Subject: CNC router for panels and moulds

Hello,

We sell cutting machines to workshops that make sandwich panels, signs and mould blocks. They want one gantry CNC router that takes a full sheet one day and a block 500 mm high the next. Please design it for us. We expect to build 60 a year and sell them at a middle price.

The tool must travel 1300 x 2500 x 600 mm and reach the whole 1300 x 2500 surface. Rapid travel is 40 m/min over the table and 15 m/min up and down. The spindle gives 9 kW and runs to 24,000 rpm. Our customers own ISO30 holders with ER32 collets, and their heaviest tool weighs 3 kg. The table carries 1600 kg, and work is held with M10 clamps in standard 12 mm slots. Finished edges and faces should be true to 0.3 mm.

The machine runs two shifts a day in resin and foam dust. The workshops have 6 inch extraction hose, air at 6 bar and a 380 V three-phase supply, from which the machine may draw 16 kW. The emergency stop must follow IEC 60204-1.

Space is tight. The machine and its electrics have 4.3 m of length, 3.6 m of width and 3 m of height. Other machines stand along both long sides, so work is loaded from the front. The complete machine may weigh 3 tonnes, which is what the usual fork truck lifts.

Our builder is a steel fabricator with a small machine shop. Nothing two metres long can be milled or ground there, before or after welding.

Regards

---

## What the cut and the block ask for

The spindle's rated torque is 7.2 N·m, available up to about 12,000 rpm. With a 12 mm bit that is 7.2 / 0.006 = 1200 N at the cutting edge. At 24,000 rpm, 9 kW leaves 3.6 N·m, or 600 N. I size the structure for 1200 N at table level, with the ram fully down.

A 500 mm block needs the tool tip well above it. With 100 mm of tool below the spindle nose, the tip travels from the table surface to 600 above it. Over the table, the bridge's lowest edge is 803 up.

## Where the long axis runs

| Choice | Option | What settles it |
|---|---|---|
| Long axis | Moving table | 2500 table + 2500 travel = 5.0 m, over 4.3 m |
| | **Moving gantry** | 3.85 m with the dust outlet |
| Rails | At table level, tall gantry legs | X rails about 990 above the Y rails |
| | **On high side walls** | 436 above, so under half the pitching moment; the walls also hold in dust |
| Walls | Cast iron, 50 thick | 2 x 3.3 x 0.86 x 0.05 m x 7200 kg/m³ = 2.0 t; with about 1 t of bridge, table and cabinet, 3 t is gone before there is a bed |
| | **Welded tube** | Whole machine 2500 kg |
| Y drive | 32 mm ball screw, 2.9 m | Whips near 15.1 x 28 x 10⁷ / 2900² = 500 rpm; even a 32 lead gives 16 m/min |
| | **Rack and pinion on both sides** | Speed doesn't depend on length |

High walls close the sides to loading, but the neighbouring machines do that already. The front stays open, about 1.7 m wide. Nothing yet keeps people from the moving bridge and the cutter: guards along both sides and across the rear, and an interlocked gate at the front that stays locked until bridge and cutter stand still, must do so, and have to fit in the 0.33 m of width and 0.45 m of length left over.

## Straight rails without a long mill

The welded frame and beam can't be milled here. Their rail, rack and foot seats are therefore cast in steel-filled epoxy against levelled, ground masters. The layer is about 2.8 thick and takes up 1.5 of bow or twist either way. A 4 mm cast shoulder locates each Y and X rail and rack, over tapped steel pads.

## Bridge and ram against 1200 N

The beam is a 177.8 x 355.6 x 9.53 tube between Y rails 1892 apart.

- Sideways bending: 1200 x 1892³ / (48 x 210,000 x 5.44e7) = 0.015 mm.
- Twist: the cutter is 1000 below the beam's middle. Half the 1.2e6 N·mm goes to each end: 0.6e6 x 946 / (81,000 x 1.26e8) = 5.6e-5 rad, or 0.056 mm at the tool.

The ram is a bolted box: a 15 mm back plate, two ribs 114 deep and a 4.76 face. Nothing is welded to its ground plate. I estimate 0.08 mm per kN fully lowered, so 0.10 mm here. The sum is 0.17 mm, before guides, carriages and spindle add theirs.

## Four equal servos

All axes use an 850 W servo of 5.39 N·m rated and 13.8 peak. Driving the 21.2 mm radius pinion directly gives only 254 N. A 24:96 tooth belt multiplies this by four.

| Axis | Rated / peak force at 90% | Motor speed in rapid | Demand |
|---|---|---|---|
| Y, two drives | 1820 / 4680 N | 1200 rpm | 1200 N |
| X | 910 / 2340 N | 1200 rpm | 1200 N |
| Z, 32 x 10 screw | 3040 / 7800 N | 1500 rpm | 1510 N ram weight if the air fails |

X covers full torque only within its peak rating. So does one Y drive when the head is at the table's edge: its share is (946 + 650) / 1892 = 84%, or 1010 N. At 24,000 rpm every drive is within its rated force.

Two 40 mm air cylinders lift the ram with 2 x 1056 mm² x 0.6 MPa = 1270 N. The Z motor has a brake.

## Table and dust

Nine cross tubes, about 400 apart, carry 14 interlocking aluminium planks with a slot in each. Spread over 2500 mm, 1600 kg puts 2.5 kN on a tube, which sags about 0.15 mm. PVC strips protect the planks and leave eight slots open over the working length.

Sloped corners, side skins and a rear wall form a trough that ends in a 152.4 mm spigot. Bellows cover the Y and X guides, and a pump oils all guides through both shifts.

## What each piece is made from

At 60 machines a year I avoid press tools. Only the plank (840 a year) earns its own die, and the carriages their patterns.

| Pieces | Material | Process and what it asks |
|---|---|---|
| Frame tubes, beam, pads | S235 | Sawn and welded; pads tapped after welding |
| Buttresses, end caps, skins, cabinet anchors, cover over the leads | S235 | Laser cut, some bent; bend radius one thickness |
| Planks | 6063-T6 | Extruded; constant section |
| Carriages | Cast iron | Sand cast, then milled; drafted hollow, 4 mm radii |
| Saddle, bearing blocks | S235 | Milled |
| Drive and motor plates | S235 | Ground and milled |
| Shelf, ram plate | S235 | Laser cut, faces ground |
| Shafts, housings, pillars | C45 | Turned |
| Z motor stand and plate, spindle adapter | 6061-T6 | Milled; light, as they ride on the ram |
| Guards, most covers, most of the cabinet | DC01 | Laser cut and bent |

Rails, racks, screw, bearings, servos, spindle, cylinders, bellows and switchgear are bought.

## Leads, hoses and the cabinet

The leads leave the cabinet, cross the floor and pass through up to three enclosed carriers, one for each axis. On the floor someone would trip over them, so they run straight under a ramped steel cover, 45 high and screwed to the floor. A strap welded to it is bolted to the left wall, and is drilled once the machine stands level. A 1000 N step, spread over 250 mm of its length, bends the 4.76 plate by 1000 x 300³ / (48 x 210,000 x 2250) = 1.2 mm, and 5 are free above the leads. The leads still lie open at both ends of the cover: for 270 behind the cabinet, where they slope down to the floor, and for 100 before they rise at the wall. Whoever works at the cabinet's rear door can still catch a foot in them, so the cover must be extended over both gaps before release; the model doesn't show that yet. The Y carrier has a 300 mm bend radius, and its ends are 640 apart in height, so it rolls as a plain half loop. The X carrier rolls up a 25 degree ramp behind the beam. Air joins them at the left wall, and oil on the beam.

In the cabinet a partition keeps the switchgear away from the front doors and their dust. It is reached through a locked rear door.

## Stopping

The stop is category 1: drives and spindle brake first, and torque goes off after 3 s.

Y has 45 mm between the end of travel and its buffer, and needs about 41 to stop from rapid, which leaves 4 for the limit flag's 6 mm lead and the switch's delay, so it may touch the buffer. X has only 15 and needs about 33. At the end of travel the lowered ram is about 40 from the carriages. Stopping in 33 and then crushing a buffer by 15 doesn't fit, so X hits its buffer: 0.5 x 269 kg x 0.667² = 60 J. A drive that still pushes adds 2340 N x 15 mm = 35 J, and its rotor more. Against a 100 J buffer that leaves no sure margin, so X needs a stronger one before release, and the hit on Y's buffers must be worked out in the same way. X moves at 15 m/min until it is homed.

## Building and servicing

1. Weld and paint the frame, level it and cast its seats.
2. Fit table, Y rails, racks and carriages.
3. Lower the beam onto its dowels and bolt it.
4. Set each Y pinion's mesh with its jack screw.
5. Fit the X rails, rack and blocks. Bolt up ram and saddle on the bench, hang them on the X blocks, and tighten through holes in the ram.
6. Fit the shelf, X drive, Z screw, cylinders and spindle.
7. Add covers, carriers and leads, and test the stop circuit.
8. On the customer's floor, level the machine again, anchor the cabinet, fit the guards and the cover over the leads, and then skim the strips.

Jack screws tension the belts. The ram cover slides off forward once the Z motor's two leads are unplugged.

## Against the brief

| Target | Verdict |
|---|---|
| 1300 x 2500 x 600, whole surface | Met; the tool's axis runs 650 to each side of the middle and along all 2500 of the strips |
| 500 mm block | Met; 100 clear under a tool that stands out 100 |
| 40 and 15 m/min | Met; Z runs at the motor's rated speed, without margin |
| 9 kW, 24,000 rpm, ISO30, ER32, 3 kg tool | Met by the bought spindle; long cuts at full torque are limited by X and, near the edges, Y. This stays open: both need stronger servos, unless the buyer can do without such cuts, which he has yet to tell us |
| 1600 kg, M10 clamps | Met for a load spread over the table; a clamp's pull on the planks is to be tested |
| 0.3 mm | To be tested; 0.17 worked out for part of the load path, and the planks lie on tubes that aren't machined after welding. These may be out by more than 0.3, so the spindle must skim the PVC strips flat, with a tool that stands out a little over 100 |
| 4.3 x 3.6 x 3 m | To be checked once the guards are drawn; 3.85 x 3.27 x 2.62 without them, ram at the top |
| 3 t | To be checked with the guards, which may weigh 0.5 t; 2.5 t without them |
| 380 V, 16 kW | To be tested: 9 + 3.4 + 0.5 = 12.9 kW before losses |
| 6 bar air, 6 inch hose | Hose met; air to be tested, as the cylinders use the full 6 bar |
| Dust, two shifts | To be tested; extraction is at the rear only, and the racks, Z guides and Z screw have no bellows and still need covers. The life of guides, screw and racks isn't worked out yet |
| IEC 60204-1 stop | Designed as category 1; to be tested |
| Front loading | Met; 1.7 m open for a 1.3 m sheet, which the gate must leave clear |
| No long milling or grinding | Met; the longest piece the builder mills or grinds is the ram plate, 1.21 m. The masters, up to 3.2 m, must be bought ground; the cast seats' accuracy is to be tested |
| 60 a year, middle price | Processes suit the volume; not costed |

One more weak spot is the narrow cabinet on castors. I estimate that a 180 N push at 1.5 m height tips it forward. A wider base would take floor space, so two steel angles behind the cabinet anchor it to the floor. Against 500 N at that height they hold (750 - 270) / 0.6 = 800 N between them. The cabinet has to be unbolted before it can be rolled away.

The guards are missed: the model below lacks them, and no machine may be released until it has them. Still to be worked out are how far they must stand from bridge and cutter, how they fit in beside the cabinet, and how the gate's lock learns that both stand still. The strips are drawn as they are before the spindle skims them.

design.py (build123d, millimetres) builds the pieces and their assembly, and ends with product, the parts list, where each made piece names the folder of its shop programs. Its other words: bodies: what moves as one, the first standing still; joins: how the copies of a body hold; joints: a tree, each at 0 in the pose drawn; couples: gears, screws, belts and cables; cables: drawn only; order: each copy with the way it comes from, and how far; show: about six seconds of the product at work; slings: cloth or cord fast to two bodies; carries: the load of its use; yearly: how many are made in a year; spec: the ratings, loads, sizes and flows of such a product; drives: what moves each axis; tools: tool points with their payload; tolerances: datums, sizes and fits that matter, by piece. Part 1 of 6:

FILE: design.py
"""High-rail gantry CNC router, 1300 x 2500 x 600 of travel, with its control cabinet."""

import functools
import math
from contextlib import contextmanager

from build123d import *


# Sheet and plate gauges
COVER, BOX_SHEET, SKIN, PANEL, PLATE = 1.52, 1.9, 2.66, 3.04, 4.76
WEB, RIB, LUG = 6.35, 9.53, 12.7

Y_TRAVEL, X_TRAVEL, Z_TRAVEL = (-1400, 1100), (-610, 690), (-575, 25)
# From rapid, Y stops in 41 and Z in 6. X needs 33, more than the carriages leave: it runs at 15 m/min until it is homed, and its buffers bear a runaway.
Y_OVERRUN, X_OVERRUN, Z_OVERRUN, FLAG_LEAD = 45, 15, 10, 6  # from the end of travel to a buffer, and to the edge of a limit flag
Y_FLAG_L, X_FLAG_L, Z_FLAG_L, FLAG_W = 69.85, 38.1, 38.1, 19.05  # a flag covers its switch until the buffer is spent

# Frame: x from the middle, y from the front of the posts, z from the floor
FRAME_L, WALL_IN, TUBE_W, TUBE_D, TUBE_WALL, TUBE_R, TOP_WALL, TOP_R = 3300, 870, 152.4, 101.6, 6.35, 8, 7.94, 10
WALL_X, WALL_OUT = WALL_IN + TUBE_W / 2, WALL_IN + TUBE_W
BAY = (FRAME_L - TUBE_D) / 2
POST_Y = [TUBE_D / 2 + k * BAY for k in range(3)]
STUD_Y = [y + BAY / 2 for y in POST_Y[:2]]
BEARER_Y = [y + s * BAY / 4 for y in STUD_Y for s in (-1, 1)]
TIE_Z, BED_Z, POST_TOP, CROSS_H, BEARER_H = 110, 271, 690, 254, 127
WALL_TOP = POST_TOP + TUBE_W
PAD_W, PAD_T, Y_BED = 177.8, 15.875, 2.725
Y_SEAT = WALL_TOP + PAD_T + Y_BED
TOE_X, KNEE_X, KNEE_Z = 1090, 1060, 450
CAP_X, CAP_W, CAP_OUT, CAP_TOP, CAP_CHIN = 958, 204, 238, 968, 835
CAP_NOSE, CAP_HORN, CAP_BLEND, CHEEK_TOP = PLATE - CAP_OUT, 18, 35, WALL_TOP + PAD_T - 2
CAP_BELLY = [(CAP_NOSE, 820), (-105, POST_TOP - 5), (0, POST_TOP - 5)]
LEVEL_X, LEVEL_Z, LEVEL_LUG, LEVEL_AT, ANCHOR_AT = 795, 28, (130, 76.2, 25.4), (-25, 45), (40, 45)
SKIN_L, SKIN_TOP, SKIN_COVE = 1595, 840, 47
REAR_TIE, REAR_TIE_Y, REAR_TIE_Z = 50.8, POST_Y[2], 790
TIE_BOLTS = [(y, z) for y in (-36, 36) for z in (-68, 34)]
REAR_WALL_Y = REAR_TIE_Y + REAR_TIE / 2
HOPPER_W, HOPPER_H, HOPPER_D, HOPPER_Z, SPIGOT_D = 550, 200, 250, 326, 152.4

# Table; its slots are DIN 650 size 12, for M10 clamps
PLANKS, PLANK_W, PLANK_T, PLANK_L, PLANK_FLOOR = 14, 100, 21, 3270, 6
STRIP_T, STRIP_L, STRIP_Y, STRIP_GAP = 11, 2500, 115, 12
PLANK_X = [(k - (PLANKS - 1) / 2) * PLANK_W for k in range(PLANKS)]
PLANK_ROWS = sorted(POST_Y + STUD_Y + BEARER_Y)
PLANK_CELL, PLANK_CELL_X, PLANK_GAP, TONGUE = 30, 28, 0.4, (4, 6)

# Profile rails of sizes 30 and 25 (ISO 12090-1)
GUIDES = {
    30: dict(w=28, h=26, waist=20.5, pitch=80, screw=8, head=14, sink=12, top=45, gap=6, wide=60, long=97.4, steel=70, holes=40, deep=10),
    25: dict(w=23, h=22, waist=16.6, pitch=60, screw=6, head=11, sink=9, top=40, gap=5.5, wide=48, long=84, steel=58, holes=35, deep=8),
}
Y_RAIL_L, Y_RAIL_MID, X_RAIL_L, Z_RAIL_L = 3200, FRAME_L / 2, 1840, 1080
BED_W, SHOULDER = 46, 4  # cast seats, and the height of a datum edge
PIN_D, SHORT_PIN, LONG_PIN, DOWEL_D, DOWEL_L, GUIDE_PIN_L = 6, 16, 32, 12, 40, 30
PIN_SLIP, PIN_POSITION = 6.02, 0.02

# Helical rack and pinion, module 2
MODULE, PINION_TEETH, PINION_W, HELIX, FLANK, RACK_PITCH, BACKLASH = 2, 20, 28, 19.53, 20, 20 / 3, 0.04
PINION_R = PINION_TEETH * RACK_PITCH / (2 * math.pi)
RACK, RACK_L, RACK_HOLE_Y, Y_RACK_MID, RACK_PAD, RACK_PAD_SHIFT = 24, 1400, 14, 1700, 25.4, 4
Y_RACK_PAD_T, Y_RACK_BED, X_RACK_PAD_T, X_RACK_BED = 6.35, 2.85, 22.225, 2.775
RACK_HOLES = [(k - 3.5) * RACK_L / 8 for k in range(8)]
RACK_PINS = (45 - RACK_L / 2, RACK_L / 2 - 45)

# Servo motors: 130 flange, 110 spigot, four holes on a 145 circle
SERVO, SERVO_SPIGOT, SERVO_FLANGE, SERVO_SHAFT, SERVO_SHAFT_L, SERVO_CAP = 130, 110, 12, 19, 58, 88
SERVO_BOLT = 145 / 2 * math.sqrt(0.5)
SERVO_PLAIN, SERVO_BRAKED = (101, 36), (123, 50)  # lengths of body and encoder cap
POWER_SOCKET, ENCODER_SOCKET, SPINDLE_SOCKET, SIGNAL_SOCKET, PLUG_L = 23, 17, 28, 20, 34  # four shells, so that no plug fits a wrong socket

# Belt drive of Y and X: z along the pinion shaft from the plate's seat, y toward the motor
BELT_PITCH, BELT_W, BELT_Z, BELT_CENTRES, SMALL_TEETH, LARGE_TEETH, BELT_LAND = 5, 25, 24.5, 124, 24, 96, 0.57
DRIVE_W, DRIVE_T, PILLAR_L, MOTOR_PLATE_T, RACK_Z = 180, 15, 44, 12, -38.4
MOTOR_Z = DRIVE_T + PILLAR_L + MOTOR_PLATE_T
HOUSING_D, HOUSING_FLANGE, HOUSING_Z, HOUSING_BOLT, SHAFT_D, PULLEY_TOP, KEY_Z = 62, 10, (-22, 21), 28, 20, 51, 36
DRIVE_BOLT_X, EAR_Y, EAR_TOP, BELT_SLACK, BELT_TAKE_UP = 77, -40, -16, 7, 2
DRIVE_BOLTS = [(s * DRIVE_BOLT_X, y) for s in (-1, 1) for y in (156, 184)]
GUIDE_PINS, MESH_DROP = [(0, 156), (0, 184)], 6
PILLARS = [(s * x, BELT_CENTRES + y) for x, y in ((DRIVE_BOLT_X, EAR_Y), (45, 80)) for s in (-1, 1)]
SWITCH_AT, SWITCH_L, SWITCH_COLLAR = (-78, -56), 55, 35
DRIVE_BEARING, HOUSING_RIM, HOUSING_THROAT, SHAFT_COLLAR, KEY, KEY_L, KEY_SEAT = (20, 47, 14), 94, 41, 27, 6, 25, 6.5
HOUSING_SEAT, JOURNAL, HUB_SEAT, WASHER_T, WASHER_SINK = 46.98, 20.01, 19.99, 4, 13.44  # bearing seats N7 and k5
SHAFT_Z = (RACK_Z - PINION_W / 2 + 0.5, PULLEY_TOP - 0.5)  # short of both hubs, so that the washers clamp them
DRIVE_Y, LEAD_NOTCH, NIP_GUARD, FRONT_GUARD_SCREWS = (-104, 216), (75, 209), (42, 16, 45), (-25, 25)
GUARD_SCREWS = (-85, 130)
GUARD_LINE = [(222, 1), (222, 76), (204, 94), (-8, 94), (-108, 66), (-108, -16)]

# Carriages: from the middle of the rail, the pinion's axis and the top of the blocks
BRIDGE_Y = 1800
CARRIAGE_Z = Y_SEAT + GUIDES[30]["top"]
CARRIAGE_X, CARRIAGE_Y, CARRIAGE_T, PEDESTAL_H = (862 - WALL_X, 1082 - WALL_X), (-270, 220), 60, 194
PEDESTAL_FOOT, PEDESTAL_TOP = (-78, 114, -255, 138), (-74, 110, -95, 98)
HOLLOW_MOUTH, HOLLOW_FOOT, HOLLOW_TOP, HOLLOW_Z = (-56, 92, -160, 108), (-60, 96, -250, 114), (-54, 90, -110, 86), (36, 154)
WELL_FLOOR, WELL_RIM, CAST_R = (-62, 110, 145, 202), (-64, 112, 143, 204), 4
Y_BLOCKS, Y_BLOCK_GRIP = (-218, 170), 32
FOOT_BOLTS = [(x, y) for x in (-30, 70) for y in (-62, 68)]
FOOT_DOWELS = [(20, -62), (20, 68)]
APRON_SCREWS = [(y, 32) for y in (-205, -85, 35, 155)]
PINION_Z = 766

# Beam: from the middle of the tube's lower front edge
FOOT_T, FOOT_BED, BEAM_L, BEAM_D, BEAM_H, BEAM_R = 22.225, 2.775, 2216, 177.8, 355.6, 19
BEAM_Y, BEAM_Z = 1781, CARRIAGE_Z + PEDESTAL_H + FOOT_BED + FOOT_T
BEAM_END = BEAM_L / 2 + RIB
X_RAILS, X_PAD_W, X_PAD_T, X_BED = (48, 295), 50.8, 9.525, 2.775
X_SEAT = X_PAD_T + X_BED
END_SCREWS = [(y, z) for y in (30, 148) for z in (30, 325)]
END_WINDOW = (68, 166, 96, 135)
BEAM_PORTS, BEAM_PORT_Z, MOTOR_PORT = 28, 215, (980, 60)  # cable ways
PUMP_AT = (-700, 200)
SILL_Y, SILL_D = -90, 19.05

# Head: from the ball screw's axis, at the top of the saddle's shelf
HEAD_X, HEAD_Y, HEAD_Z = -40, 1646, 1556
BEAM_DY, BEAM_DZ = BEAM_Y - HEAD_Y, BEAM_Z - HEAD_Z
SADDLE_W, SADDLE_Y, SADDLE_FOOT, CHANNEL_W, CHANNEL_Y = 270, (4, BEAM_DY - X_SEAT - GUIDES[30]["top"]), -421, 96, 36
X_BLOCK_X, X_BLOCK_GRIP, Z_BLOCKS, Z_BLOCK_GRIP, Z_RAIL_MID, ACCESS_D = 97, 8, (-314, -64), 23, 79, 14.5
Z_RAIL_X, Z_RAIL_PINS = X_BLOCK_X, (-440, -200, 60, 320, 590)  # each Z rail runs between the screws of two X blocks
SHELF_W, SHELF_T, SHELF_BACK, X_PINION_Y = 304, 18.5, 440, 315
X_SWITCH_AT = (-SWITCH_AT[0], X_PINION_Y - SWITCH_AT[1])
X_GUIDE_PINS = [(x, X_PINION_Y - y, 0) for x, y in GUIDE_PINS]
SHELF_BOLTS = [(x, 36) for x in (-105, -66, 66, 105)]
SHELF_PINS = [(-85, 62), (85, 62)]
STAND_BOLTS, STAND_TOP_SCREWS, X_GUARD_SCREWS, X_GUARD_TOP, X_GUARD_BEVEL = (64, 96), (230, 350), (175, 400), 67.5, 18
RAM_W, RAM_Y, RAM_Z, RAM_RIB_X, RAM_RIB_H, RAM_RIB_Z = 333, (-51, -36), (-468, 742), 132, 114, (-458, 682)
RAM_RIB_SCREWS, SPINDLE_BAY = [-428 + 90 * k for k in range(13)], (96, 45)
SCREW_D, SCREW_LEAD, SCREW_Z, NUT_FLANGE = 32, 10, (-140, 706), 14
NUT_BOLTS = [(32.5 * math.cos(math.radians(a)), 32.5 * math.sin(math.radians(a))) for a in (0, 45, 135, 180, 225, 315)]
TAIL_Z, TAIL_BOLT_X, THRUST_Z, THRUST_BACK, CAP_BOLT, CAP_T = (-162, -138), 31, (699, 744), 50, 23, 8
THRUST_BOLTS = [(x, z) for x in (-42, 42) for z in (711, 732)]
LOCKNUT_Z, COUPLING_Z, Z_STAND_H, Z_PLATE_T, Z_STAND_BOLT = 758, (771, 837), 102, 15, (57, 28)
Z_MOTOR_Z = THRUST_Z[1] + Z_STAND_H + Z_PLATE_T
COUPLING_D, COUPLING_HUB, COUPLING_CLAMP, SCREW_KEY_Z, Z_PLATE, Z_PLATE_R, Z_POCKET = 55, 24, (18, -8), 786, 140, 10, (42, 41, 20)
COUPLING_SCREWS = (COUPLING_Z[0] + COUPLING_HUB / 2, COUPLING_Z[1] - COUPLING_HUB / 2)
TAIL_PINS, THRUST_PINS, Z_STAND_PINS = ([(-x, v), (x, v)] for x, v in ((20, sum(TAIL_Z) / 2), (56, 721), (57, 41)))
TAIL_BORE, TAIL_SEAT, TAIL_THROAT, THRUST_BORE, THRUST_THROAT, CAP_D, CAP_BORE, CAP_SPIGOT = 42, 16, 37, 52, 44, 76, 42, 8.3
STOP_LUG, STOP_LUG_L, SHELF_OIL_AT, SADDLE_OIL_Z, CARRIAGE_OIL_Z = 25.4, 50.8, (0, 85), -190, 110
Z_BUFFER_AT, Z_BUFFER_D, Z_BUFFER_H, Z_SWITCH_AT, Z_SWITCH_SCREWS = (55, -15), 30, 30, (-58, 22, 25), [(-92, 0), (-50, 0)]
Z_STOPS = (-SHELF_T - Z_BUFFER_H - Z_OVERRUN - STOP_LUG_L / 2 - Z_TRAVEL[1], Z_BUFFER_H + Z_OVERRUN + STOP_LUG_L / 2 - Z_TRAVEL[0])
Z_FLAGS = [Z_SWITCH_AT[2] - end + s * (FLAG_LEAD + Z_FLAG_L / 2) for end, s in zip(Z_TRAVEL, (1, -1))]
STOP_LUG_SCREWS, Z_FLAG_SCREWS, CYLINDER_LUG_SCREWS, RAM_EARTH_AT, BOX_EARTH_AT = (-13, 13), (-10, 10), (-48, 6), (-62, 400), (-20, 385)
CYLINDER_X, CYLINDER_Y, CYLINDER_BOLT, CYLINDER_FLANGE, CLEVIS_Z, CLEVIS_TONGUE = 160, 6, 22.5, 14, -404, 11.8
HOSE_X = CYLINDER_X - 25
SPINDLE, ADAPTER_T, NOSE_Z, SPINDLE_BOLT_X, ADAPTER_BOLT_X, SPINDLE_ROWS = 130, 15, -578, 45, 78, (-430, -320, -210)
SPINDLE_L, SPINDLE_SOCKETS, SPINDLE_AIR, SPINDLE_SEAL, COLLET_Z, CUTTER_D = 550, [(-22, 0), (22, 0)], (10, 38), (-10, 38), (-47, -7), 12
CUTTER_Z, CUTTER_L, FLUTE_L = -100, 90, 50
SPINDLE_Y = RAM_Y[0] - ADAPTER_T - SPINDLE / 2
SHROUD_Z, SHROUD_FRONT, SHROUD_X = (-471, 744), -181, RAM_W / 2 + COVER
SHROUD_SIDE = [(143, SHROUD_FRONT), (143, -141), (SHROUD_X, -101), (SHROUD_X, -34)]
SHROUD_SCREWS = (-440, -50, 320, 725)
HOOD_Z, HOOD_D, HOOD_BEVEL, HOOD_LIP = (-471, 26), 48, 22, 18
HOOD_SIDE = [(72, -HOOD_D), (96, -24), (96, 0), (118, 0)]
HOOD_SCREWS = [(x, z) for x in (-109, 109) for z in (-455, -300, -145, 10)]
HOOD_TOP_SCREW = (0, HOOD_Z[1] + 11)
DUCT_Z, DUCT_W, DUCT_WINDOW, DUCT_SCREWS = (344, 749), 122, (-91, -53, 440, 560), (365, 415, 590, SHROUD_SCREWS[-1])
RIB_PORT, LID_WINDOW, DUCT_HEEL = (-29, sum(DUCT_WINDOW[2:]) / 2), (-18, 18, -168, -124), (22, 55)
JBOX_W, JBOX_Y, JBOX_Z = 350, (184, 500), (239, 379)
JBOX_GROMMETS, JBOX_PORT = [(x, 270) for x in (-135, -70, 70, 135)], (100, 462)
LID_SCREWS = [(x, JBOX_Z[1] - 13) for x in (-100, 100)]
Z_WINDOW, Z_BRACKET_SCREWS = (205, 272, 268, 330), [(215, 350), (260, 350)]

# Bellows
PLEAT, CLOTH, CUFF, Y_PLEAT_PITCH, X_PLEAT_PITCH, Y_SIDE_PLEAT = 16, 0.8, 4, 55, 65, 10
Y_BELLOWS_W, Y_BELLOWS_TOP, Y_BELLOWS_HEM, Y_BELLOWS_SKIRT = 190, 964, 866, 845
X_BELLOWS = (44, 259, -434, -26)  # front, back, hem and top, from the head's datum
Y_FRAME_SCREWS, CAP_SCREWS = [(-70, 918), (0, 938), (70, 918)], [(-78, 904), (0, 941), (78, 904)]
X_FRAME_SCREWS = [(69, z) for z in (-390, -220, -90)]

# End stops of Y and X
BUFFER_D, BUFFER_H, BUFFER_OUT, BUFFER_BLOCK, BUFFER_BLOCK_T, BUFFER_Z, STEM_D = 50, 30, 29.5, 50.8, 25.4, 758, 15.875
STRIKER, STRIKER_SCREWS, STRIKER_SINK, Y_STRIKE, X_STRIKE = (38.1, 47.625, 50.8), (-12, 12), 13.8, DRIVE_W / 2 + 3, SADDLE_W / 2 + 6
Y_STRIKERS = [(s * (Y_STRIKE - STRIKER[0] / 2), BUFFER_Z - PINION_Z) for s in (-1, 1)]
X_STRIKERS = [(s * (X_STRIKE - STRIKER[0] / 2), BEAM_DZ + sum(X_RAILS) / 2) for s in (-1, 1)]
STEM_L = BRIDGE_Y + Y_TRAVEL[0] - Y_STRIKE - Y_OVERRUN - BUFFER_H - BUFFER_BLOCK_T - TUBE_D

# Cable carriers: radius as drawn, slope of the upper run, the moving end from the fixed one, and its straight
CARRIER_W, CARRIER_H, CARRIER_WALL, CARRIER_LINK, CARRIER_PIN, CARRIER_SEAT = 100, 45, 1.5, 50, 25, 28.5
CARRIER_BEND = {"Y": 300, "X": 100, "Z": 175}  # the radius at which the links meet their stops
Y_RISE, Y_UPPER_RUN = 640, CARRIER_LINK + (Y_TRAVEL[1] + Y_OVERRUN + BUFFER_H) / 2  # a level run that lasts past the rear buffer
Y_CARRIER = (Y_RISE / 2, 0, (280, Y_RISE), Y_UPPER_RUN)  # one half turn from the tray to the upper run
X_CARRIER, Z_CARRIER = (CARRIER_BEND["X"], 32, (-35, 500), 55), (180, 0, (294, 360), 123)
Y_CARRIER_AT, X_CARRIER_AT, Z_CARRIER_AT = (-1185, 1740, 600), (180, 2080, 1340), (-231, 254, 380)
TRAY_W, TRAY_H, TRAY_LEAD, Y_TRAY_L, X_TRAY_L, ARM_H = 124, 50, 60, 1600, 585, 50.8
RAMP_L, RAMP_SLOPE, RAMP_ARM, X_ARM_PITCH = 420, 25, 280, 380
Y_ARM_L, X_ARM_L, ARM_T, Y_FLAG, X_FLAG, Z_FLAG = 350, 185, 9.525, 37.6, (63.5, 88.9, 12.7), 21
X_BRACKET_Y = X_CARRIER_AT[1] - HEAD_Y
X_WINDOW, X_BRACKET_SCREWS = (X_BRACKET_Y - 48, X_BRACKET_Y + 48, 266, 303), [(X_BRACKET_Y + y, 313) for y in (-35, 35)]
Y_BRACKET_SCREWS = [(85, 150), (165, 150)]

# Cabinet: from the middle of its front, on the floor
CABINET_AT, CAB_W, CAB_D, CAB_Z, CAB_KNEE, CONSOLE_LEAN, CAB_FLOOR, CAB_LIP = (-1672, -100, 0), 586, 588, (45, 1530), 1035, 10, 70, 25
CAB_IN = CAB_W / 2 - COVER
CAB_BROW = (CAB_Z[1] - CAB_KNEE) * math.tan(math.radians(CONSOLE_LEAN))
DOORS = {"Lower door": (79, 597), "Middle door": (630, 849), "Upper door": (876, 1005)}
DOORWAY_W, DOOR_GAP, DOOR_D, HINGE_L = 532, 4, 15, 80
LOUVRE, LOUVRE_PITCH, LOUVRES, LOUVRE_BANKS, VENT_Y = (100, 12, 5), 20, 10, (823, 1197), (242, 444)
FAN_Z, FAN_BOLT, FAN_HOLE, GRILLE_T = (308, 552), 52.5, 110, 10
SCREEN, SCREEN_AT, SCREEN_CUT, SCREEN_BOLT = (486, 436), (-22, 243), (452, 402), (235, 180)
BUTTON_X, BUTTON_LOW, BUTTON_PITCH, BUTTON_HOLE = 252, 146, 79, 22.5  # IEC 60947-5-1 holes
MAIN_SWITCH_AT, MAIN_SWITCH_BOLT = (-200, 478), 34
CASTOR_IN = 37
CASTORS = [(s * (CAB_W / 2 - CASTOR_IN), y) for s in (-1, 1) for y in (CASTOR_IN, CAB_D - CASTOR_IN)]
BACK_SPLIT, DOOR_STUD, FLOOR_STUD, BACK_STUD, GLAND_STUD = 160, (220, 35), (150, 80), (-215, 300), (-20, 100)
GLAND_PLATE_SCREWS = [(x, z) for x in (-278, 278) for z in (95, 145)]
BACK_GAP, SEAL_W, SEAL_T, BULLET_D, BULLET_L, BACK_HINGES = 2.5, 15, 3.5, 12, 60, (300, 845, 1390)
LOCKS, LOCK_X, LOCK_D, LOCK_FLATS, LOCK_L, LOCK_PLUG, LOCK_CAM = {"lower lock": 480, "upper lock": 1210}, 241, 19, 16, 16, 13, 35
ENTRY_AT, ENTRY_SLOT, ENTRY_BOLT, GLAND_AT = (150, 112), (104, 40), 70, (-150, 112)
CAB_ANCHORS, ANCHOR_BAR, ANCHOR_FOOT, ANCHOR_SCREWS = (-75, 75), (50.8, 19.05, 25.4), (85, 60), [(-13, 57), (13, 57)]
LEAD_RUN = ((CABINET_AT[0] + ENTRY_AT[0], 760), (Y_CARRIER_AT[0], 1440))  # the leads' straight run over the floor
LEAD_COVER = [(55, 45), (150, PLATE), (178, PLATE)]  # half of its cover's outer face
LEAD_STRAP, LEAD_STRAP_Y, LEAD_STRAP_BOLT = (28, 25.4, 165), 1348, 150  # from the cover's flange to the left wall
MOUNT_W, MOUNT_Y, MOUNT_Z, MOUNT_RAIL, MOUNT_BOLT_X = 496, 170, (150, 1495), 38.1, 220
PARTITION_Y, PARTITION_LAP, LEAD_X, CAB_SHELF_END = MOUNT_Y - WEB - BOX_SHEET, 8, 264, 235
BOARD, BOARD_T, BOARD_AT, STANDOFF, EARTH_AT = (160, 80), 1.6, (120, 1250), 10, (-215, 200)
BOARD_HOLES = [(x, y) for x in (-75, 25, 75) for y in (-35, 35)]
BOARD_PORTS = {"supply": (-62, -33), "outputs": (-17, 33), "brake in": (47, 33), "safety": (38, -33), "brake": (58, -33), **{axis: (-44 + 18 * k, -33) for k, axis in enumerate(("Y right", "Y left", "X", "Z"))}}
# Switchgear: width, height and depth, then the places on the mounting plate
SWITCHGEAR = {
    "Terminal strip": ((170, 45, 45), [(-110, 260)]),
    "Earth bar": ((170, 34, 24), [(85, 220)]),
    "Breaker": ((54, 85, 72), [(-205, 400)]),
    "Drive breaker": ((54, 85, 72), [(208, 362)]),
    "Control breaker": ((36, 85, 72), [(208, 240)]),
    "Mains filter": ((70, 150, 85), [(-130, 400)]),
    "Contactor": ((55, 85, 95), [(-55, 400), (15, 400)]),
    "Safety relay": ((70, 100, 115), [(95, 400)]),
    "Braking resistor": ((340, 70, 90), [(0, 1415)]),
    "Power supply": ((115, 215, 50), [(-75, 700)]),
    "Logic supply": ((56, 125, 110), [(-195, 700)]),
    "Spindle inverter": ((180, 320, 190), [(115, 700)]),
    "Servo drive": ((70, 180, 180), [(x, 1030) for x in (-165, -55, 55, 165)]),
    "CNC controller": ((200, 160, 60), [(-120, 1240)]),
}
JBOX_GEAR = {"Air regulator": ((45, 50, 110), (-80, 450)), "Seal air regulator": ((35, 40, 110), (-145, 450)), "Tool release valve": ((30, 70, 45), (70, 305)), "Oil manifold": ((40, 20, 40), (0, 215))}
AIR_UNIT, AIR_PANEL, AIR_PANEL_Z, AIR_UNIT_PORTS = (90, 170, 64), (101.6, 220, 7.938), 390, (20, 42)
PUMP = (130, 190, 110)

# Metric coarse threads: pitch, tap drill, clearance hole, counterbore
THREADS = {3: (0.5, 2.5, 3.4, 6.5), 4: (0.7, 3.3, 4.5, 8), 5: (0.8, 4.2, 5.5, 10), 6: (1, 5, 6.6, 11), 8: (1.25, 6.8, 9, 15), 10: (1.5, 8.5, 11, 18), 16: (2, 14, 17.5, 26)}
TAPPING_PILOT, CLINCH_HOLE, SINK_M5 = 3.2, 5.4, 11.2

RIGHT, LEFT, BACK, FRONT, UP, DOWN = (1, 0, 0), (-1, 0, 0), (0, 1, 0), (0, -1, 0), (0, 0, 1), (0, 0, -1)
SIDES = (1, -1)
CUT = Mode.SUBTRACT


# ---------------------------------------------------------------- features


def outline(plane, corners):
    """A sketch through corners (u, v), or (u, v, radius) where they are rounded."""
    with BuildSketch(plane) as sketch:
        with BuildLine():
            Polyline(*(c[:2] for c in corners), close=True)
        make_face()
        for u, v, radius in (c for c in corners if len(c) == 3):
            fillet(sketch.vertices().sort_by_distance((u, v, 0))[0], radius)
    return sketch.sketch


def prism(plane, corners, amount, both=False, mode=Mode.ADD):
    extrude(outline(plane, corners), amount, dir=plane.z_dir, both=both, mode=mode)


def turned(profile, mode=Mode.ADD):
    """A body of revolution about z, through corners (radius, z)."""
    revolve(outline(Plane.XZ, profile), Axis.Z, mode=mode)


def oblong(u0, u1, v0, v1, *radius):
    return [(u0, v0, *radius), (u1, v0, *radius), (u1, v1, *radius), (u0, v1, *radius)]


def taper(low, high, z0, z1, *radius, mode=Mode.ADD):
    loft([outline(Plane.XY.offset(z), oblong(*box, *radius)) for z, box in ((z0, low), (z1, high))], ruled=True, mode=mode)


def mirrored(half):
    return [(-u, v) for u, v in reversed(half)] + list(half)


def beside(line, gap):
    """The polyline that runs at a gap to the left of another."""
    ways = [(Vector(b) - Vector(a)).normalized() for a, b in zip(line, line[1:])]
    lefts = [Vector(-w.Y, w.X) for w in ways]
    return [tuple(Vector(p) + (a + b) * (gap / (1 + a.dot(b))))[:2] for p, a, b in zip(line, lefts[:1] + lefts, lefts + lefts[-1:])]


def folded(line, t):
    """The section of a sheet that lies to the left of a polyline, bent at an inside radius of one thickness."""
    near, far = list(line), beside(line, t)
    for k in range(1, len(line) - 1):
        turns_left = (Vector(line[k]) - Vector(line[k - 1])).cross(Vector(line[k + 1]) - Vector(line[k])).Z > 0
        near[k], far[k] = (*near[k], 2 * t if turns_left else t), (*far[k], t if turns_left else 2 * t)
    return near + far[::-1]


def pan(x0, x1, y0, y1, z, t, left, right, front, back):
    """A sheet with its outer face at z and flanges of these heights (negative: downward, 0: none); the corners are notched."""
    notch = 2 * t + 1
    for plane, (a, b), (first, last), (c, d), (near, far) in ((Plane.XZ, (x0, x1), (left, right), (-y1, -y0), (back, front)), (Plane.YZ, (y0, y1), (front, back), (x0, x1), (left, right))):
        if first or last:
            line = [(a, z + first)] * bool(first) + [(a, z), (b, z)] + [(b, z + last)] * bool(last)
            start, end = c + notch * bool(near), d - notch * bool(far)
            prism(plane.offset(start), folded(line if first + last > 0 else line[::-1], t), end - start)


def slab(x0, x1, y0, y1, z0, z1, mode=Mode.ADD):
    with Locations(((x0 + x1) / 2, (y0 + y1) / 2, (z0 + z1) / 2)):
        Box(abs(x1 - x0), abs(y1 - y0), abs(z1 - z0), mode=mode)


def boss(d, points, way, length, mode=Mode.ADD):
    with Locations(*(Plane(p, z_dir=way) for p in points)):
        Cylinder(d / 2, length, align=(Align.CENTER, Align.CENTER, Align.MIN), mode=mode)


def drill(d, points, way, depth):
    boss(d, points, way, depth, CUT)


def clear(m, points, way, depth):
    drill(THREADS[m][2], points, way, depth)


def counterbore(m, points, way, sink, depth):
    clear(m, points, way, depth)
    drill(THREADS[m][3], points, way, sink)


def tap(m, points, way, depth, blind=False):
    drill(m, points, way, depth)
    if blind:
        drill(THREADS[m][1], points, way, depth + 3 * THREADS[m][0])


def four(a, b=None):
    return [(i * a, j * (b or a)) for i in (-1, 1) for j in (-1, 1)]


def at_x(x, pairs):
    return [(x, y, z) for y, z in pairs]


def at_y(y, pairs):
    return [(x, y, z) for x, z in pairs]


def at_z(z, pairs):
    return [(x, y, z) for x, y in pairs]


def lead_in(part, d, z, size=0.5):
    """Chamfers the mouth of a bore."""
    chamfer([e for e in part.edges().filter_by(GeomType.CIRCLE) if abs(e.radius - d / 2) < 0.01 and abs(e.arc_center.Z - z) < 0.01], size)


def box_tube(plane, w, h, length, wall=TUBE_WALL, radius=TUBE_R):
    with BuildPart() as tube:
        with BuildSketch(plane):
            RectangleRounded(w, h, radius)
            RectangleRounded(w - 2 * wall, h - 2 * wall, radius - wall, mode=CUT)
        extrude(amount=length / 2, both=True)
    return tube.part


def ring(outside, bore, length):
    with BuildPart() as sleeve:
        turned(oblong(bore / 2, outside / 2, 0, length))
    return sleeve.part


def rack_holes(racks, holes=RACK_HOLES):
    return [(k - (racks - 1) / 2) * RACK_L + x for k in range(racks) for x in holes]


def striker_bolts(strikers):
    return [(u, v + offset) for u, v in strikers for offset in STRIKER_SCREWS]


def rail_holes(size, length):
    count = round(length / GUIDES[size]["pitch"])
    return [(k - (count - 1) / 2) * GUIDES[size]["pitch"] for k in range(count)]


# ---------------------------------------------------------------- frame


def make_post():
    with BuildPart() as post:
        add(box_tube(Plane.XY, TUBE_W, TUBE_D, POST_TOP - RIB))
    return post.part


def make_stud():
    with BuildPart() as stud:
        add(box_tube(Plane.XY, TUBE_W, TUBE_D, POST_TOP - TIE_Z - TUBE_W))
        drill(7, [(-TUBE_W / 2, 0, 0)], RIGHT, TUBE_WALL)  # vent for welding
    return stud.part


def make_lower_tie():
    with BuildPart() as tie:
        add(box_tube(Plane.XZ, TUBE_W, TUBE_W, BAY - TUBE_D))
        drill(7, [(0, 0, -TUBE_W / 2)], UP, TUBE_WALL)  # vent for welding
        tap(8, [(-TUBE_W / 2, LEAD_STRAP_Y - STUD_Y[0], LEAD_STRAP_BOLT - TIE_Z - TUBE_W / 2)], RIGHT, TUBE_WALL)  # for the lead cover's strap; spare in the other ties
    return tie.part


def make_top_beam(side):
    with BuildPart() as beam:
        add(box_tube(Plane.XZ, TUBE_W, TUBE_W, FRAME_L, TOP_WALL, TOP_R))
        tap(8, [(-side * TUBE_W / 2, REAR_TIE_Y - FRAME_L / 2 + y, REAR_TIE_Z - POST_TOP - TUBE_W / 2 + z) for y, z in TIE_BOLTS], (side, 0, 0), TOP_WALL)
        tap(6, [(side * TUBE_W / 2, Y_RACK_MID - FRAME_L / 2 + y, PINION_Z + PINION_R + RACK_HOLE_Y - POST_TOP - TUBE_W / 2) for y in rack_holes(2)], (-side, 0, 0), TOP_WALL)
    return beam.part


def make_tube_cap():
    with BuildPart() as cap:
        with BuildSketch(Plane.XZ):
            RectangleRounded(TUBE_W - 11, TUBE_W - 11, 4)
        extrude(amount=SKIN / 2, both=True)
    return cap.part


def make_cross_member(height):
    with BuildPart() as member:
        add(box_tube(Plane.YZ, TUBE_D, height, 2 * WALL_IN))
        tap(5, [(x, 0, height / 2) for x in PLANK_X], DOWN, TUBE_WALL)
    return member.part


def make_levelling_lug():  # takes a levelling foot and an M16 floor anchor beside each post
    long, deep, thick = LEVEL_LUG
    with BuildPart() as lug:
        slab(-long / 2, long / 2, 0, deep, -thick / 2, thick / 2)
        tap(16, at_z(thick / 2, [LEVEL_AT]), DOWN, thick)
        clear(16, at_z(thick / 2, [ANCHOR_AT]), DOWN, thick)
    return lug.part


def make_sole_plate():
    with BuildPart() as sole:
        slab(0, TOE_X - WALL_IN, -TUBE_D / 2, TUBE_D / 2, 0, RIB)
        drill(20, [(TUBE_W / 2, 0, 0), (TUBE_W + 28, 0, 0)], UP, RIB)  # vents
    return sole.part


def buttress_line(middle):
    """The outer face of a buttress, from the post's side and the floor."""
    toe = (TOE_X - WALL_OUT, RIB + 0.5)
    return [toe, (PLATE + 5, POST_TOP)] if middle else [toe, (KNEE_X - WALL_OUT, KNEE_Z), (KNEE_X - WALL_OUT, WALL_TOP)]


def make_buttress_side(middle):
    edge = beside(buttress_line(middle), PLATE)
    with BuildPart() as side:
        prism(Plane.XZ, [(0, edge[0][1]), *edge, (0, edge[-1][1])], RIB / 2, both=True)
    return side.part


def make_buttress_face(middle):
    with BuildPart() as face:
        prism(Plane.XZ, folded(buttress_line(middle), PLATE), TUBE_D / 2, both=True)
    return face.part


def make_y_rail_pad():
    with BuildPart() as pad:
        slab(KNEE_X - WALL_X - PAD_W, KNEE_X - WALL_X, -FRAME_L / 2, FRAME_L / 2, 0, PAD_T)
        tap(8, [(0, y, PAD_T) for y in rail_holes(30, Y_RAIL_L)], DOWN, PAD_T)
    return pad.part


# No mill here spans the frame or the beam. After welding, their seats and datum shoulders are cast in steel-filled epoxy against
# one levelled, ground master each, true to 0.03; the layer takes up 1.5 of bow and twist either way
def make_rail_bed(length, t):
    with BuildPart() as bed:
        edge = GUIDES[30]["w"] / 2
        prism(Plane.YZ, [(-BED_W / 2, -t), (BED_W / 2, -t), (BED_W / 2, SHOULDER), (edge, SHOULDER), (edge, 0), (-BED_W / 2, 0)], length / 2, both=True)
        clear(8, [(x, 0, 0) for x in rail_holes(30, length)], DOWN, t)
    return bed.part


def make_rack_bed(racks, t):
    half, back = RACK_PAD / 2, RACK - MODULE - RACK_HOLE_Y - RACK_PAD_SHIFT
    with BuildPart() as bed:
        prism(Plane.YZ, [(-half, -t), (half, -t), (half, SHOULDER), (back, SHOULDER), (back, 0), (-half, 0)], racks * RACK_L / 2, both=True)
        clear(6, [(x, -RACK_PAD_SHIFT, 0) for x in rack_holes(racks) + rack_holes(racks, RACK_PINS)], DOWN, t)
    return bed.part


def rack_pad_pins(racks):  # reamed through the rack once it is set
    return [(x, -RACK_PAD_SHIFT, 0) for x in rack_holes(racks, RACK_PINS)]


def make_rack_pad(racks, t):
    with BuildPart() as pad:
        slab(-racks * RACK_L / 2, racks * RACK_L / 2, -RACK_PAD / 2, RACK_PAD / 2, -t, 0)
        tap(6, [(x, -RACK_PAD_SHIFT, 0) for x in rack_holes(racks)], DOWN, t)
        drill(PIN_D, rack_pad_pins(racks), DOWN, t)
    return pad.part


def make_cap_front():
    with BuildPart() as front:
        slab(-CAP_W / 2, CAP_W / 2, -CAP_OUT, PLATE - CAP_OUT, CAP_CHIN, CAP_TOP)
        clear(5, at_y(-CAP_OUT, CAP_SCREWS), BACK, PLATE)
    return front.part


def make_cap_cheek():  # the bellows folds up between two of them
    horn = CAP_NOSE + CAP_HORN
    with BuildPart() as cheek:
        prism(Plane.YZ, [*CAP_BELLY, (0, CHEEK_TOP), (horn, CHEEK_TOP, CAP_BLEND), (horn, CAP_TOP), (CAP_NOSE, CAP_TOP)], PLATE / 2, both=True)
    return cheek.part


def make_cap_gusset():
    with BuildPart() as gusset:
        prism(Plane.YZ, [*CAP_BELLY, (0, CAP_CHIN), (CAP_NOSE, CAP_CHIN)], LUG / 2, both=True)
    return gusset.part


def make_cap_soffit():
    with BuildPart() as soffit:
        slab(PLATE - CAP_W / 2, CAP_W / 2 - PLATE, CAP_NOSE, -SKIN - 0.5, CAP_CHIN, CAP_CHIN + SKIN)
    return soffit.part


def make_wall_skin():  # two lengths to a wall, to fit laser and brake
    line = [(PLANKS * PLANK_W / 2 + 2 - WALL_IN, 0), (-SKIN_COVE, 0), (0, SKIN_COVE), (0, SKIN_TOP - BED_Z)]
    with BuildPart() as skin:
        prism(Plane.XZ, folded(line, SKIN), SKIN_L / 2, both=True)
    return skin.part


def make_cove_end():
    with BuildPart() as end:
        prism(Plane.XZ, [(0, 0), (0, SKIN_COVE - 3), (-3, SKIN_COVE - 3), (3 - SKIN_COVE, 3), (3 - SKIN_COVE, 0)], RIB / 2, both=True)
    return end.part


def make_rear_tie():
    with BuildPart() as tie:
        add(box_tube(Plane.YZ, REAR_TIE, REAR_TIE, 2 * (WALL_IN - LUG), PLATE))
    return tie.part


def make_tie_plate():
    with BuildPart() as plate:
        prism(Plane.YZ, oblong(-50, 50, -84, 47, 4), LUG / 2, both=True)
        clear(8, at_x(-LUG / 2, TIE_BOLTS + [(0, 0)]), RIGHT, LUG)
    return plate.part


def make_rear_wall():
    step = POST_TOP - 7
    with BuildPart() as wall:
        prism(Plane.XZ, mirrored([(WALL_IN - 1, BED_Z), (WALL_IN - 1, step), (WALL_IN - 24, step), (WALL_IN - 24, REAR_TIE_Z + 14)]), -SKIN)
        slab(5 - HOPPER_W / 2, HOPPER_W / 2 - 5, 0, SKIN, HOPPER_Z, HOPPER_Z + HOPPER_H, CUT)
    return wall.part


def make_hopper():
    with BuildPart() as hopper:
        prism(Plane.XY, folded(mirrored([(HOPPER_H / 2, HOPPER_D), (HOPPER_W / 2, 2)])[::-1], SKIN), HOPPER_H)
        drill(SPIGOT_D - 8, [(0, HOPPER_D, HOPPER_H / 2)], FRONT, SKIN)
    return hopper.part


def make_hopper_plate():
    with BuildPart() as plate:
        prism(Plane.XY, mirrored([(HOPPER_W / 2 + 8, 0), (HOPPER_H / 2 + 3, HOPPER_D + 5)]), SKIN)
    return plate.part


def make_dust_spigot():  # takes a 6 inch extraction hose
    return ring(SPIGOT_D, SPIGOT_D - 6.35, 80)


def make_plank():
    with BuildPart() as plank:
        with BuildSketch(Plane.XZ):
            with Locations((0, PLANK_T / 2)):
                RectangleRounded(PLANK_W - PLANK_GAP, PLANK_T, 1)
            with Locations((PLANK_W / 2, PLANK_T / 2)):  # tongue and groove pass a clamp's pull to the next plank
                Rectangle(2 * TONGUE[0] - PLANK_GAP, TONGUE[1] - PLANK_GAP / 2)
            with Locations((-PLANK_W / 2, PLANK_T / 2)):
                Rectangle(2 * TONGUE[0], TONGUE[1], mode=CUT)
            with Locations((-PLANK_CELL_X, PLANK_T / 2), (PLANK_CELL_X, PLANK_T / 2)):
                RectangleRounded(PLANK_CELL, PLANK_T - 7, 1.5, mode=CUT)
            with Locations((0, PLANK_FLOOR + 4.5)):
                RectangleRounded(20, 9, 1, mode=CUT)
            with Locations((0, PLANK_T)):
                Rectangle(STRIP_GAP, 14, mode=CUT)
        extrude(amount=-PLANK_L)
        with Locations(*((0, y, PLANK_FLOOR) for y in PLANK_ROWS)):  # the heads lie flush, so that T-nuts slide over them
            CounterSinkHole(THREADS[5][2] / 2, SINK_M5 / 2, PLANK_FLOOR, 90)
    return plank.part


def make_wear_strip(planks):
    half = (planks * PLANK_W - STRIP_GAP) / 2
    with BuildPart() as strip:
        slab(-half, half, 0, STRIP_L, 0, STRIP_T)
    return strip.part


def make_buffer_block():
    with BuildPart() as block:
        slab(-BUFFER_OUT, BUFFER_BLOCK / 2, -BUFFER_BLOCK / 2, BUFFER_BLOCK / 2, -BUFFER_BLOCK_T, 0)
        tap(10, [(0, 0, 0)], DOWN, BUFFER_BLOCK_T)
    return block.part


def make_buffer_seat():
    with BuildPart() as seat:
        boss(BUFFER_BLOCK, [(0, 0, 0)], DOWN, BUFFER_BLOCK_T)
        tap(10, [(0, 0, 0)], DOWN, 14, blind=True)
    return seat.part


def make_buffer_stem():
    with BuildPart() as stem:
        boss(STEM_D, [(0, 0, -BUFFER_BLOCK_T)], DOWN, STEM_L)
    return stem.part


def make_striker():  # takes the whole nose of a buffer
    with BuildPart() as striker:
        Box(*STRIKER, align=(Align.CENTER, Align.CENTER, Align.MIN))
        counterbore(10, [(0, y, STRIKER[2]) for y in STRIKER_SCREWS], DOWN, STRIKER_SINK, STRIKER[2])
    return striker.part


def make_air_panel():
    w, h, t = AIR_PANEL
    with BuildPart() as panel:
        slab(-w / 2, w / 2, -h / 2, h / 2, -t, 0)
        tap(4, at_z(0, ears(AIR_UNIT)), DOWN, t)
    return panel.part


def make_flag(length, height, screwed=()):  # target of a home switch
    with BuildPart() as flag:
        Box(length, FLAG_W, height, align=(Align.CENTER, Align.CENTER, Align.MIN))
        if screwed:
            tap(5, [(x, 0, 0) for x in screwed], UP, 12, blind=True)
    return flag.part


def make_tray(length):
    with BuildPart() as tray:
        pan(-TRAY_LEAD, length - TRAY_LEAD, -TRAY_W / 2, TRAY_W / 2, -SKIN, SKIN, 0, 0, TRAY_H, TRAY_H)
        clear(5, [(CARRIER_PIN, s * CARRIER_PIN, 0) for s in SIDES], DOWN, SKIN)
    return tray.part


def make_x_tray_ramp():  # the X carrier's loop rolls up it as the head runs to the right
    mitre = math.tan(math.radians(RAMP_SLOPE))
    with BuildPart() as ramp:
        pan(SKIN * mitre, RAMP_L, -TRAY_W / 2, TRAY_W / 2, -SKIN, SKIN, 0, 0, TRAY_H, TRAY_H)
        prism(Plane.XZ, [(0, 0), (TRAY_H * mitre, TRAY_H), (0, TRAY_H)], TRAY_W, both=True, mode=CUT)
    return ramp.part


def make_tray_arm(length):
    with BuildPart() as arm:
        slab(0, length, 0, ARM_T, -ARM_H, 0)
        tap(6, [(length - ARM_H / 2, 0, -ARM_H / 2)], BACK, ARM_T)  # for an earth lug or a cable clip
    return arm.part


# ---------------------------------------------------------------- bridge


def y_block_bolts():
    return [(x, block + y) for block in Y_BLOCKS for x, y in four(GUIDES[30]["holes"] / 2)]


def carriage_hollow():
    with BuildPart() as hollow:
        taper(HOLLOW_FOOT, HOLLOW_TOP, *HOLLOW_Z)
        fillet(hollow.edges(), CAST_R)
        taper(HOLLOW_MOUTH, HOLLOW_MOUTH, -10, HOLLOW_Z[0] + 10, 15)
    return hollow.part


def add_pedestal(casting, stock=0):
    """Sets the pedestal on a carriage's base, and sinks the well behind it."""
    top = [b + (b - a) * stock / (PEDESTAL_H - CARRIAGE_T) for a, b in zip(PEDESTAL_FOOT, PEDESTAL_TOP)]
    taper(PEDESTAL_FOOT, top, CARRIAGE_T, PEDESTAL_H + stock, 6)
    fillet(casting.faces().filter_by(Plane.XY).sort_by(Axis.Z)[1].inner_wires()[0].edges(), CAST_R)
    taper(WELL_FLOOR, WELL_RIM, HOLLOW_Z[0], CARRIAGE_T, 10, mode=CUT)
    fillet(casting.faces().filter_by(Plane.XY).sort_by(Axis.Z)[1].edges(), CAST_R)


def make_carriage(side):
    with BuildPart() as carriage:
        slab(*CARRIAGE_X, *CARRIAGE_Y, 0, CARRIAGE_T)
        add_pedestal(carriage)
        add(carriage_hollow(), mode=CUT)
        counterbore(8, at_z(PEDESTAL_H, y_block_bolts()), DOWN, PEDESTAL_H - Y_BLOCK_GRIP, PEDESTAL_H)
        tap(16, at_z(PEDESTAL_H, FOOT_BOLTS), DOWN, 28, blind=True)
        drill(12, at_z(PEDESTAL_H, FOOT_DOWELS), DOWN, PEDESTAL_H - HOLLOW_Z[1])
        tap(10, [(CARRIAGE_X[1], x, PINION_Z - CARRIAGE_Z + y) for x, y in DRIVE_BOLTS], LEFT, 20, blind=True)
        drill(DOWEL_D, [(CARRIAGE_X[1], x, PINION_Z - CARRIAGE_Z + y) for x, y in GUIDE_PINS], LEFT, 20)
        drill(7, [(0, CARRIAGE_Y[1], CARRIAGE_OIL_Z)], FRONT, CARRIAGE_Y[1])  # for the oil tube
        tap(5, at_x(CARRIAGE_X[0], APRON_SCREWS), RIGHT, 10, blind=True)
        for y, way in zip(CARRIAGE_Y, (BACK, FRONT)):
            tap(5, [(CAP_X - WALL_X + x, y, z - CARRIAGE_Z) for x, z in Y_FRAME_SCREWS], way, 9, blind=True)
        if side < 0:
            mirror(about=Plane.YZ, mode=Mode.REPLACE)
    return carriage.part


def make_carriage_apron():
    with BuildPart() as apron:
        prism(Plane.YZ, oblong(*CARRIAGE_Y, Y_BELLOWS_SKIRT - CARRIAGE_Z, CARRIAGE_T, 2), COVER / 2, both=True)
        clear(5, at_x(-COVER / 2, APRON_SCREWS), RIGHT, COVER)
    return apron.part


def make_y_bellows_frame(tapped):
    half, top = Y_BELLOWS_W / 2 - Y_SIDE_PLEAT - CLOTH, Y_BELLOWS_TOP - PLEAT - CLOTH
    with BuildPart() as frame:
        prism(Plane.XZ, mirrored([(half, top), (half, Y_BELLOWS_HEM), (40, Y_BELLOWS_HEM), (40, CARRIAGE_Z)]), (WEB if tapped else PANEL) / 2, both=True)
        (tap if tapped else clear)(5, at_y(-WEB / 2, CAP_SCREWS if tapped else Y_FRAME_SCREWS), BACK, WEB)
    return frame.part


def make_x_bellows_frame(tapped):
    front, back, hem, top = X_BELLOWS[0] + PLEAT + CLOTH, X_BELLOWS[1], X_BELLOWS[2] + 8, X_BELLOWS[3] - PLEAT - CLOTH
    with BuildPart() as frame:
        prism(Plane.YZ, [(front, hem), (front + 16, hem), (front + 16, top - 20, 8), (back, top - 20), (back, top), (front, top)], (WEB if tapped else PANEL) / 2, both=True)
        (tap if tapped else clear)(5, at_x(-WEB / 2, X_FRAME_SCREWS), RIGHT, WEB)
    return frame.part

def make_beam():
    with BuildPart() as beam:
        with Locations((0, BEAM_D / 2, BEAM_H / 2)):
            add(box_tube(Plane.YZ, BEAM_D, BEAM_H, BEAM_L, RIB, BEAM_R))
        drill(40, [(s * (WALL_X + x), BRIDGE_Y - BEAM_Y + y, 0) for s in SIDES for x, y in FOOT_BOLTS if y > 0], UP, BEAM_H)  # for a socket on its extension
        drill(50, [(s * BEAM_PORTS, BEAM_D, BEAM_PORT_Z) for s in SIDES], FRONT, RIB)
        drill(32, [(s * MOTOR_PORT[0], BEAM_D, MOTOR_PORT[1]) for s in SIDES], FRONT, RIB)
        tap(4, [(PUMP_AT[0] + x, BEAM_D, PUMP_AT[1] + z) for x, z in ears(PUMP)], FRONT, RIB)
    return beam.part


def make_beam_foot(t=FOOT_T, dowel=DOWEL_D):
    mid = FOOT_DOWELS[0][0]
    with BuildPart() as foot:
        slab(-BEAM_D / 2, BEAM_D / 2, BEAM_Y - BRIDGE_Y + SILL_Y + SILL_D, PEDESTAL_TOP[3], 0, t)
        clear(16, [(x - mid, y, 0) for x, y in FOOT_BOLTS], UP, t)
        drill(dowel, [(x - mid, y, 0) for x, y in FOOT_DOWELS], UP, t)
    return foot.part


def make_bulkhead():
    with BuildPart() as bulkhead:
        prism(Plane.YZ, oblong(0, BEAM_D, 0, BEAM_H, BEAM_R), RIB / 2, both=True)
        prism(Plane.YZ, oblong(*END_WINDOW, 5), RIB, both=True, mode=CUT)
        tap(6, at_x(-RIB / 2, END_SCREWS), RIGHT, RIB)
        tap(5, at_x(-RIB / 2, Y_BRACKET_SCREWS), RIGHT, RIB)
    return bulkhead.part


def make_end_cover(side):
    with BuildPart() as cover:
        prism(Plane.YZ, oblong(SILL_Y - 3, BEAM_D + 3, -20, X_BELLOWS[3] - BEAM_DZ + 2, 3), PLATE / 2, both=True)
        clear(6, at_x(-PLATE / 2, END_SCREWS), RIGHT, PLATE)
        clear(5, [(-PLATE / 2, y - BEAM_DY, z - BEAM_DZ) for y, z in X_FRAME_SCREWS], RIGHT, PLATE)
        if side < 0:
            prism(Plane.YZ, oblong(*END_WINDOW, 5), PLATE, both=True, mode=CUT)
            clear(5, at_x(-PLATE / 2, Y_BRACKET_SCREWS), RIGHT, PLATE)
    return cover.part


def make_x_rail_pad():
    with BuildPart() as pad:
        slab(-X_RAIL_L / 2, X_RAIL_L / 2, -X_PAD_W / 2, X_PAD_W / 2, -X_PAD_T, 0)
        tap(8, [(x, 0, 0) for x in rail_holes(30, X_RAIL_L)], DOWN, X_PAD_T)
    return pad.part


def make_sill():
    with BuildPart() as sill:
        slab(1 - BEAM_END, BEAM_END - 1, 0, SILL_D, -12.7, 0)
    return sill.part


def make_under_sheet():  # shuts the dust out from below
    with BuildPart() as sheet:
        slab(10 - WALL_IN, WALL_IN - 10, SILL_Y + SILL_D + 1, 50, -PANEL, 0)
    return sheet.part


def make_x_flag():  # a length of angle
    w, h, t = X_FLAG
    with BuildPart() as flag:
        prism(Plane.YZ, [(0, 0), (w, 0), (w, t), (t, t), (t, h), (0, h)], X_FLAG_L / 2, both=True)
    return flag.part


def make_y_carrier_bracket():
    x, y, floor = Y_CARRIER_AT[0] + BEAM_END + PLATE, Y_CARRIER_AT[1] + Y_CARRIER[2][0] - BEAM_Y, Y_CARRIER_AT[2] + Y_CARRIER[2][1] - CARRIER_SEAT - BEAM_Z
    with BuildPart() as bracket:
        pan(2 * x, 0, 55, y + 60, floor - SKIN, SKIN, 76, 76, 76, 0)
        prism(Plane.YZ, oblong(*END_WINDOW, 5), -SKIN, mode=CUT)
        clear(5, at_x(0, Y_BRACKET_SCREWS), LEFT, SKIN)
        drill(11, at_x(2 * x, Y_BRACKET_SCREWS), RIGHT, SKIN)  # for the driver
        clear(5, [(x + s * CARRIER_PIN, y + CARRIER_PIN, floor) for s in SIDES], DOWN, SKIN)
    return bracket.part


# ---------------------------------------------------------------- belt drive


def make_drive_plate():
    with BuildPart() as plate:
        prism(Plane.XY, oblong(-DRIVE_W / 2, DRIVE_W / 2, *DRIVE_Y, 3), DRIVE_T)
        for x in (LEAD_NOTCH[0], -LEAD_NOTCH[0]):  # for the switch's lead
            prism(Plane.XY, oblong(x - 5, x + 5, LEAD_NOTCH[1] - 5, DRIVE_Y[1] + 10, 4), DRIVE_T, mode=CUT)
        tap(5, [(x, DRIVE_Y[1], DRIVE_T / 2) for x in FRONT_GUARD_SCREWS], FRONT, 10, blind=True)
        drill(HOUSING_D, [(0, 0, 0)], UP, DRIVE_T)
        lead_in(plate, HOUSING_D, 0)
        drill(13, at_z(0, DRIVE_BOLTS), UP, DRIVE_T)  # oversize, to set the mesh
        (_, low), (_, high) = GUIDE_PINS
        with BuildSketch():
            with Locations((0, (low + high + MESH_DROP - 1.5) / 2)):  # the plate slides on two pins, and a jack screw on the upper one draws it into mesh
                SlotCenterToCenter(high - low + MESH_DROP + 1.5, DOWEL_D + 0.2, rotation=90)
            with Locations((0, BELT_CENTRES + (BELT_TAKE_UP - BELT_SLACK) / 2)):  # passes the end of the motor's shaft
                Circle(16)
        extrude(amount=DRIVE_T, mode=CUT)
        tap(8, [(0, DRIVE_Y[1], DRIVE_T / 2)], FRONT, DRIVE_Y[1] - high)
        tap(10, at_z(0, striker_bolts(Y_STRIKERS)), UP, DRIVE_T)
        tap(6, at_z(0, four(HOUSING_BOLT)), UP, DRIVE_T)
        tap(8, at_z(0, PILLARS), UP, DRIVE_T)
        tap(12, at_z(0, [SWITCH_AT]), UP, DRIVE_T)  # M12 x 1
        for s in SIDES:
            tap(5, [(s * DRIVE_W / 2, y, DRIVE_T / 2) for y in GUARD_SCREWS], (-s, 0, 0), 10, blind=True)
    return plate.part
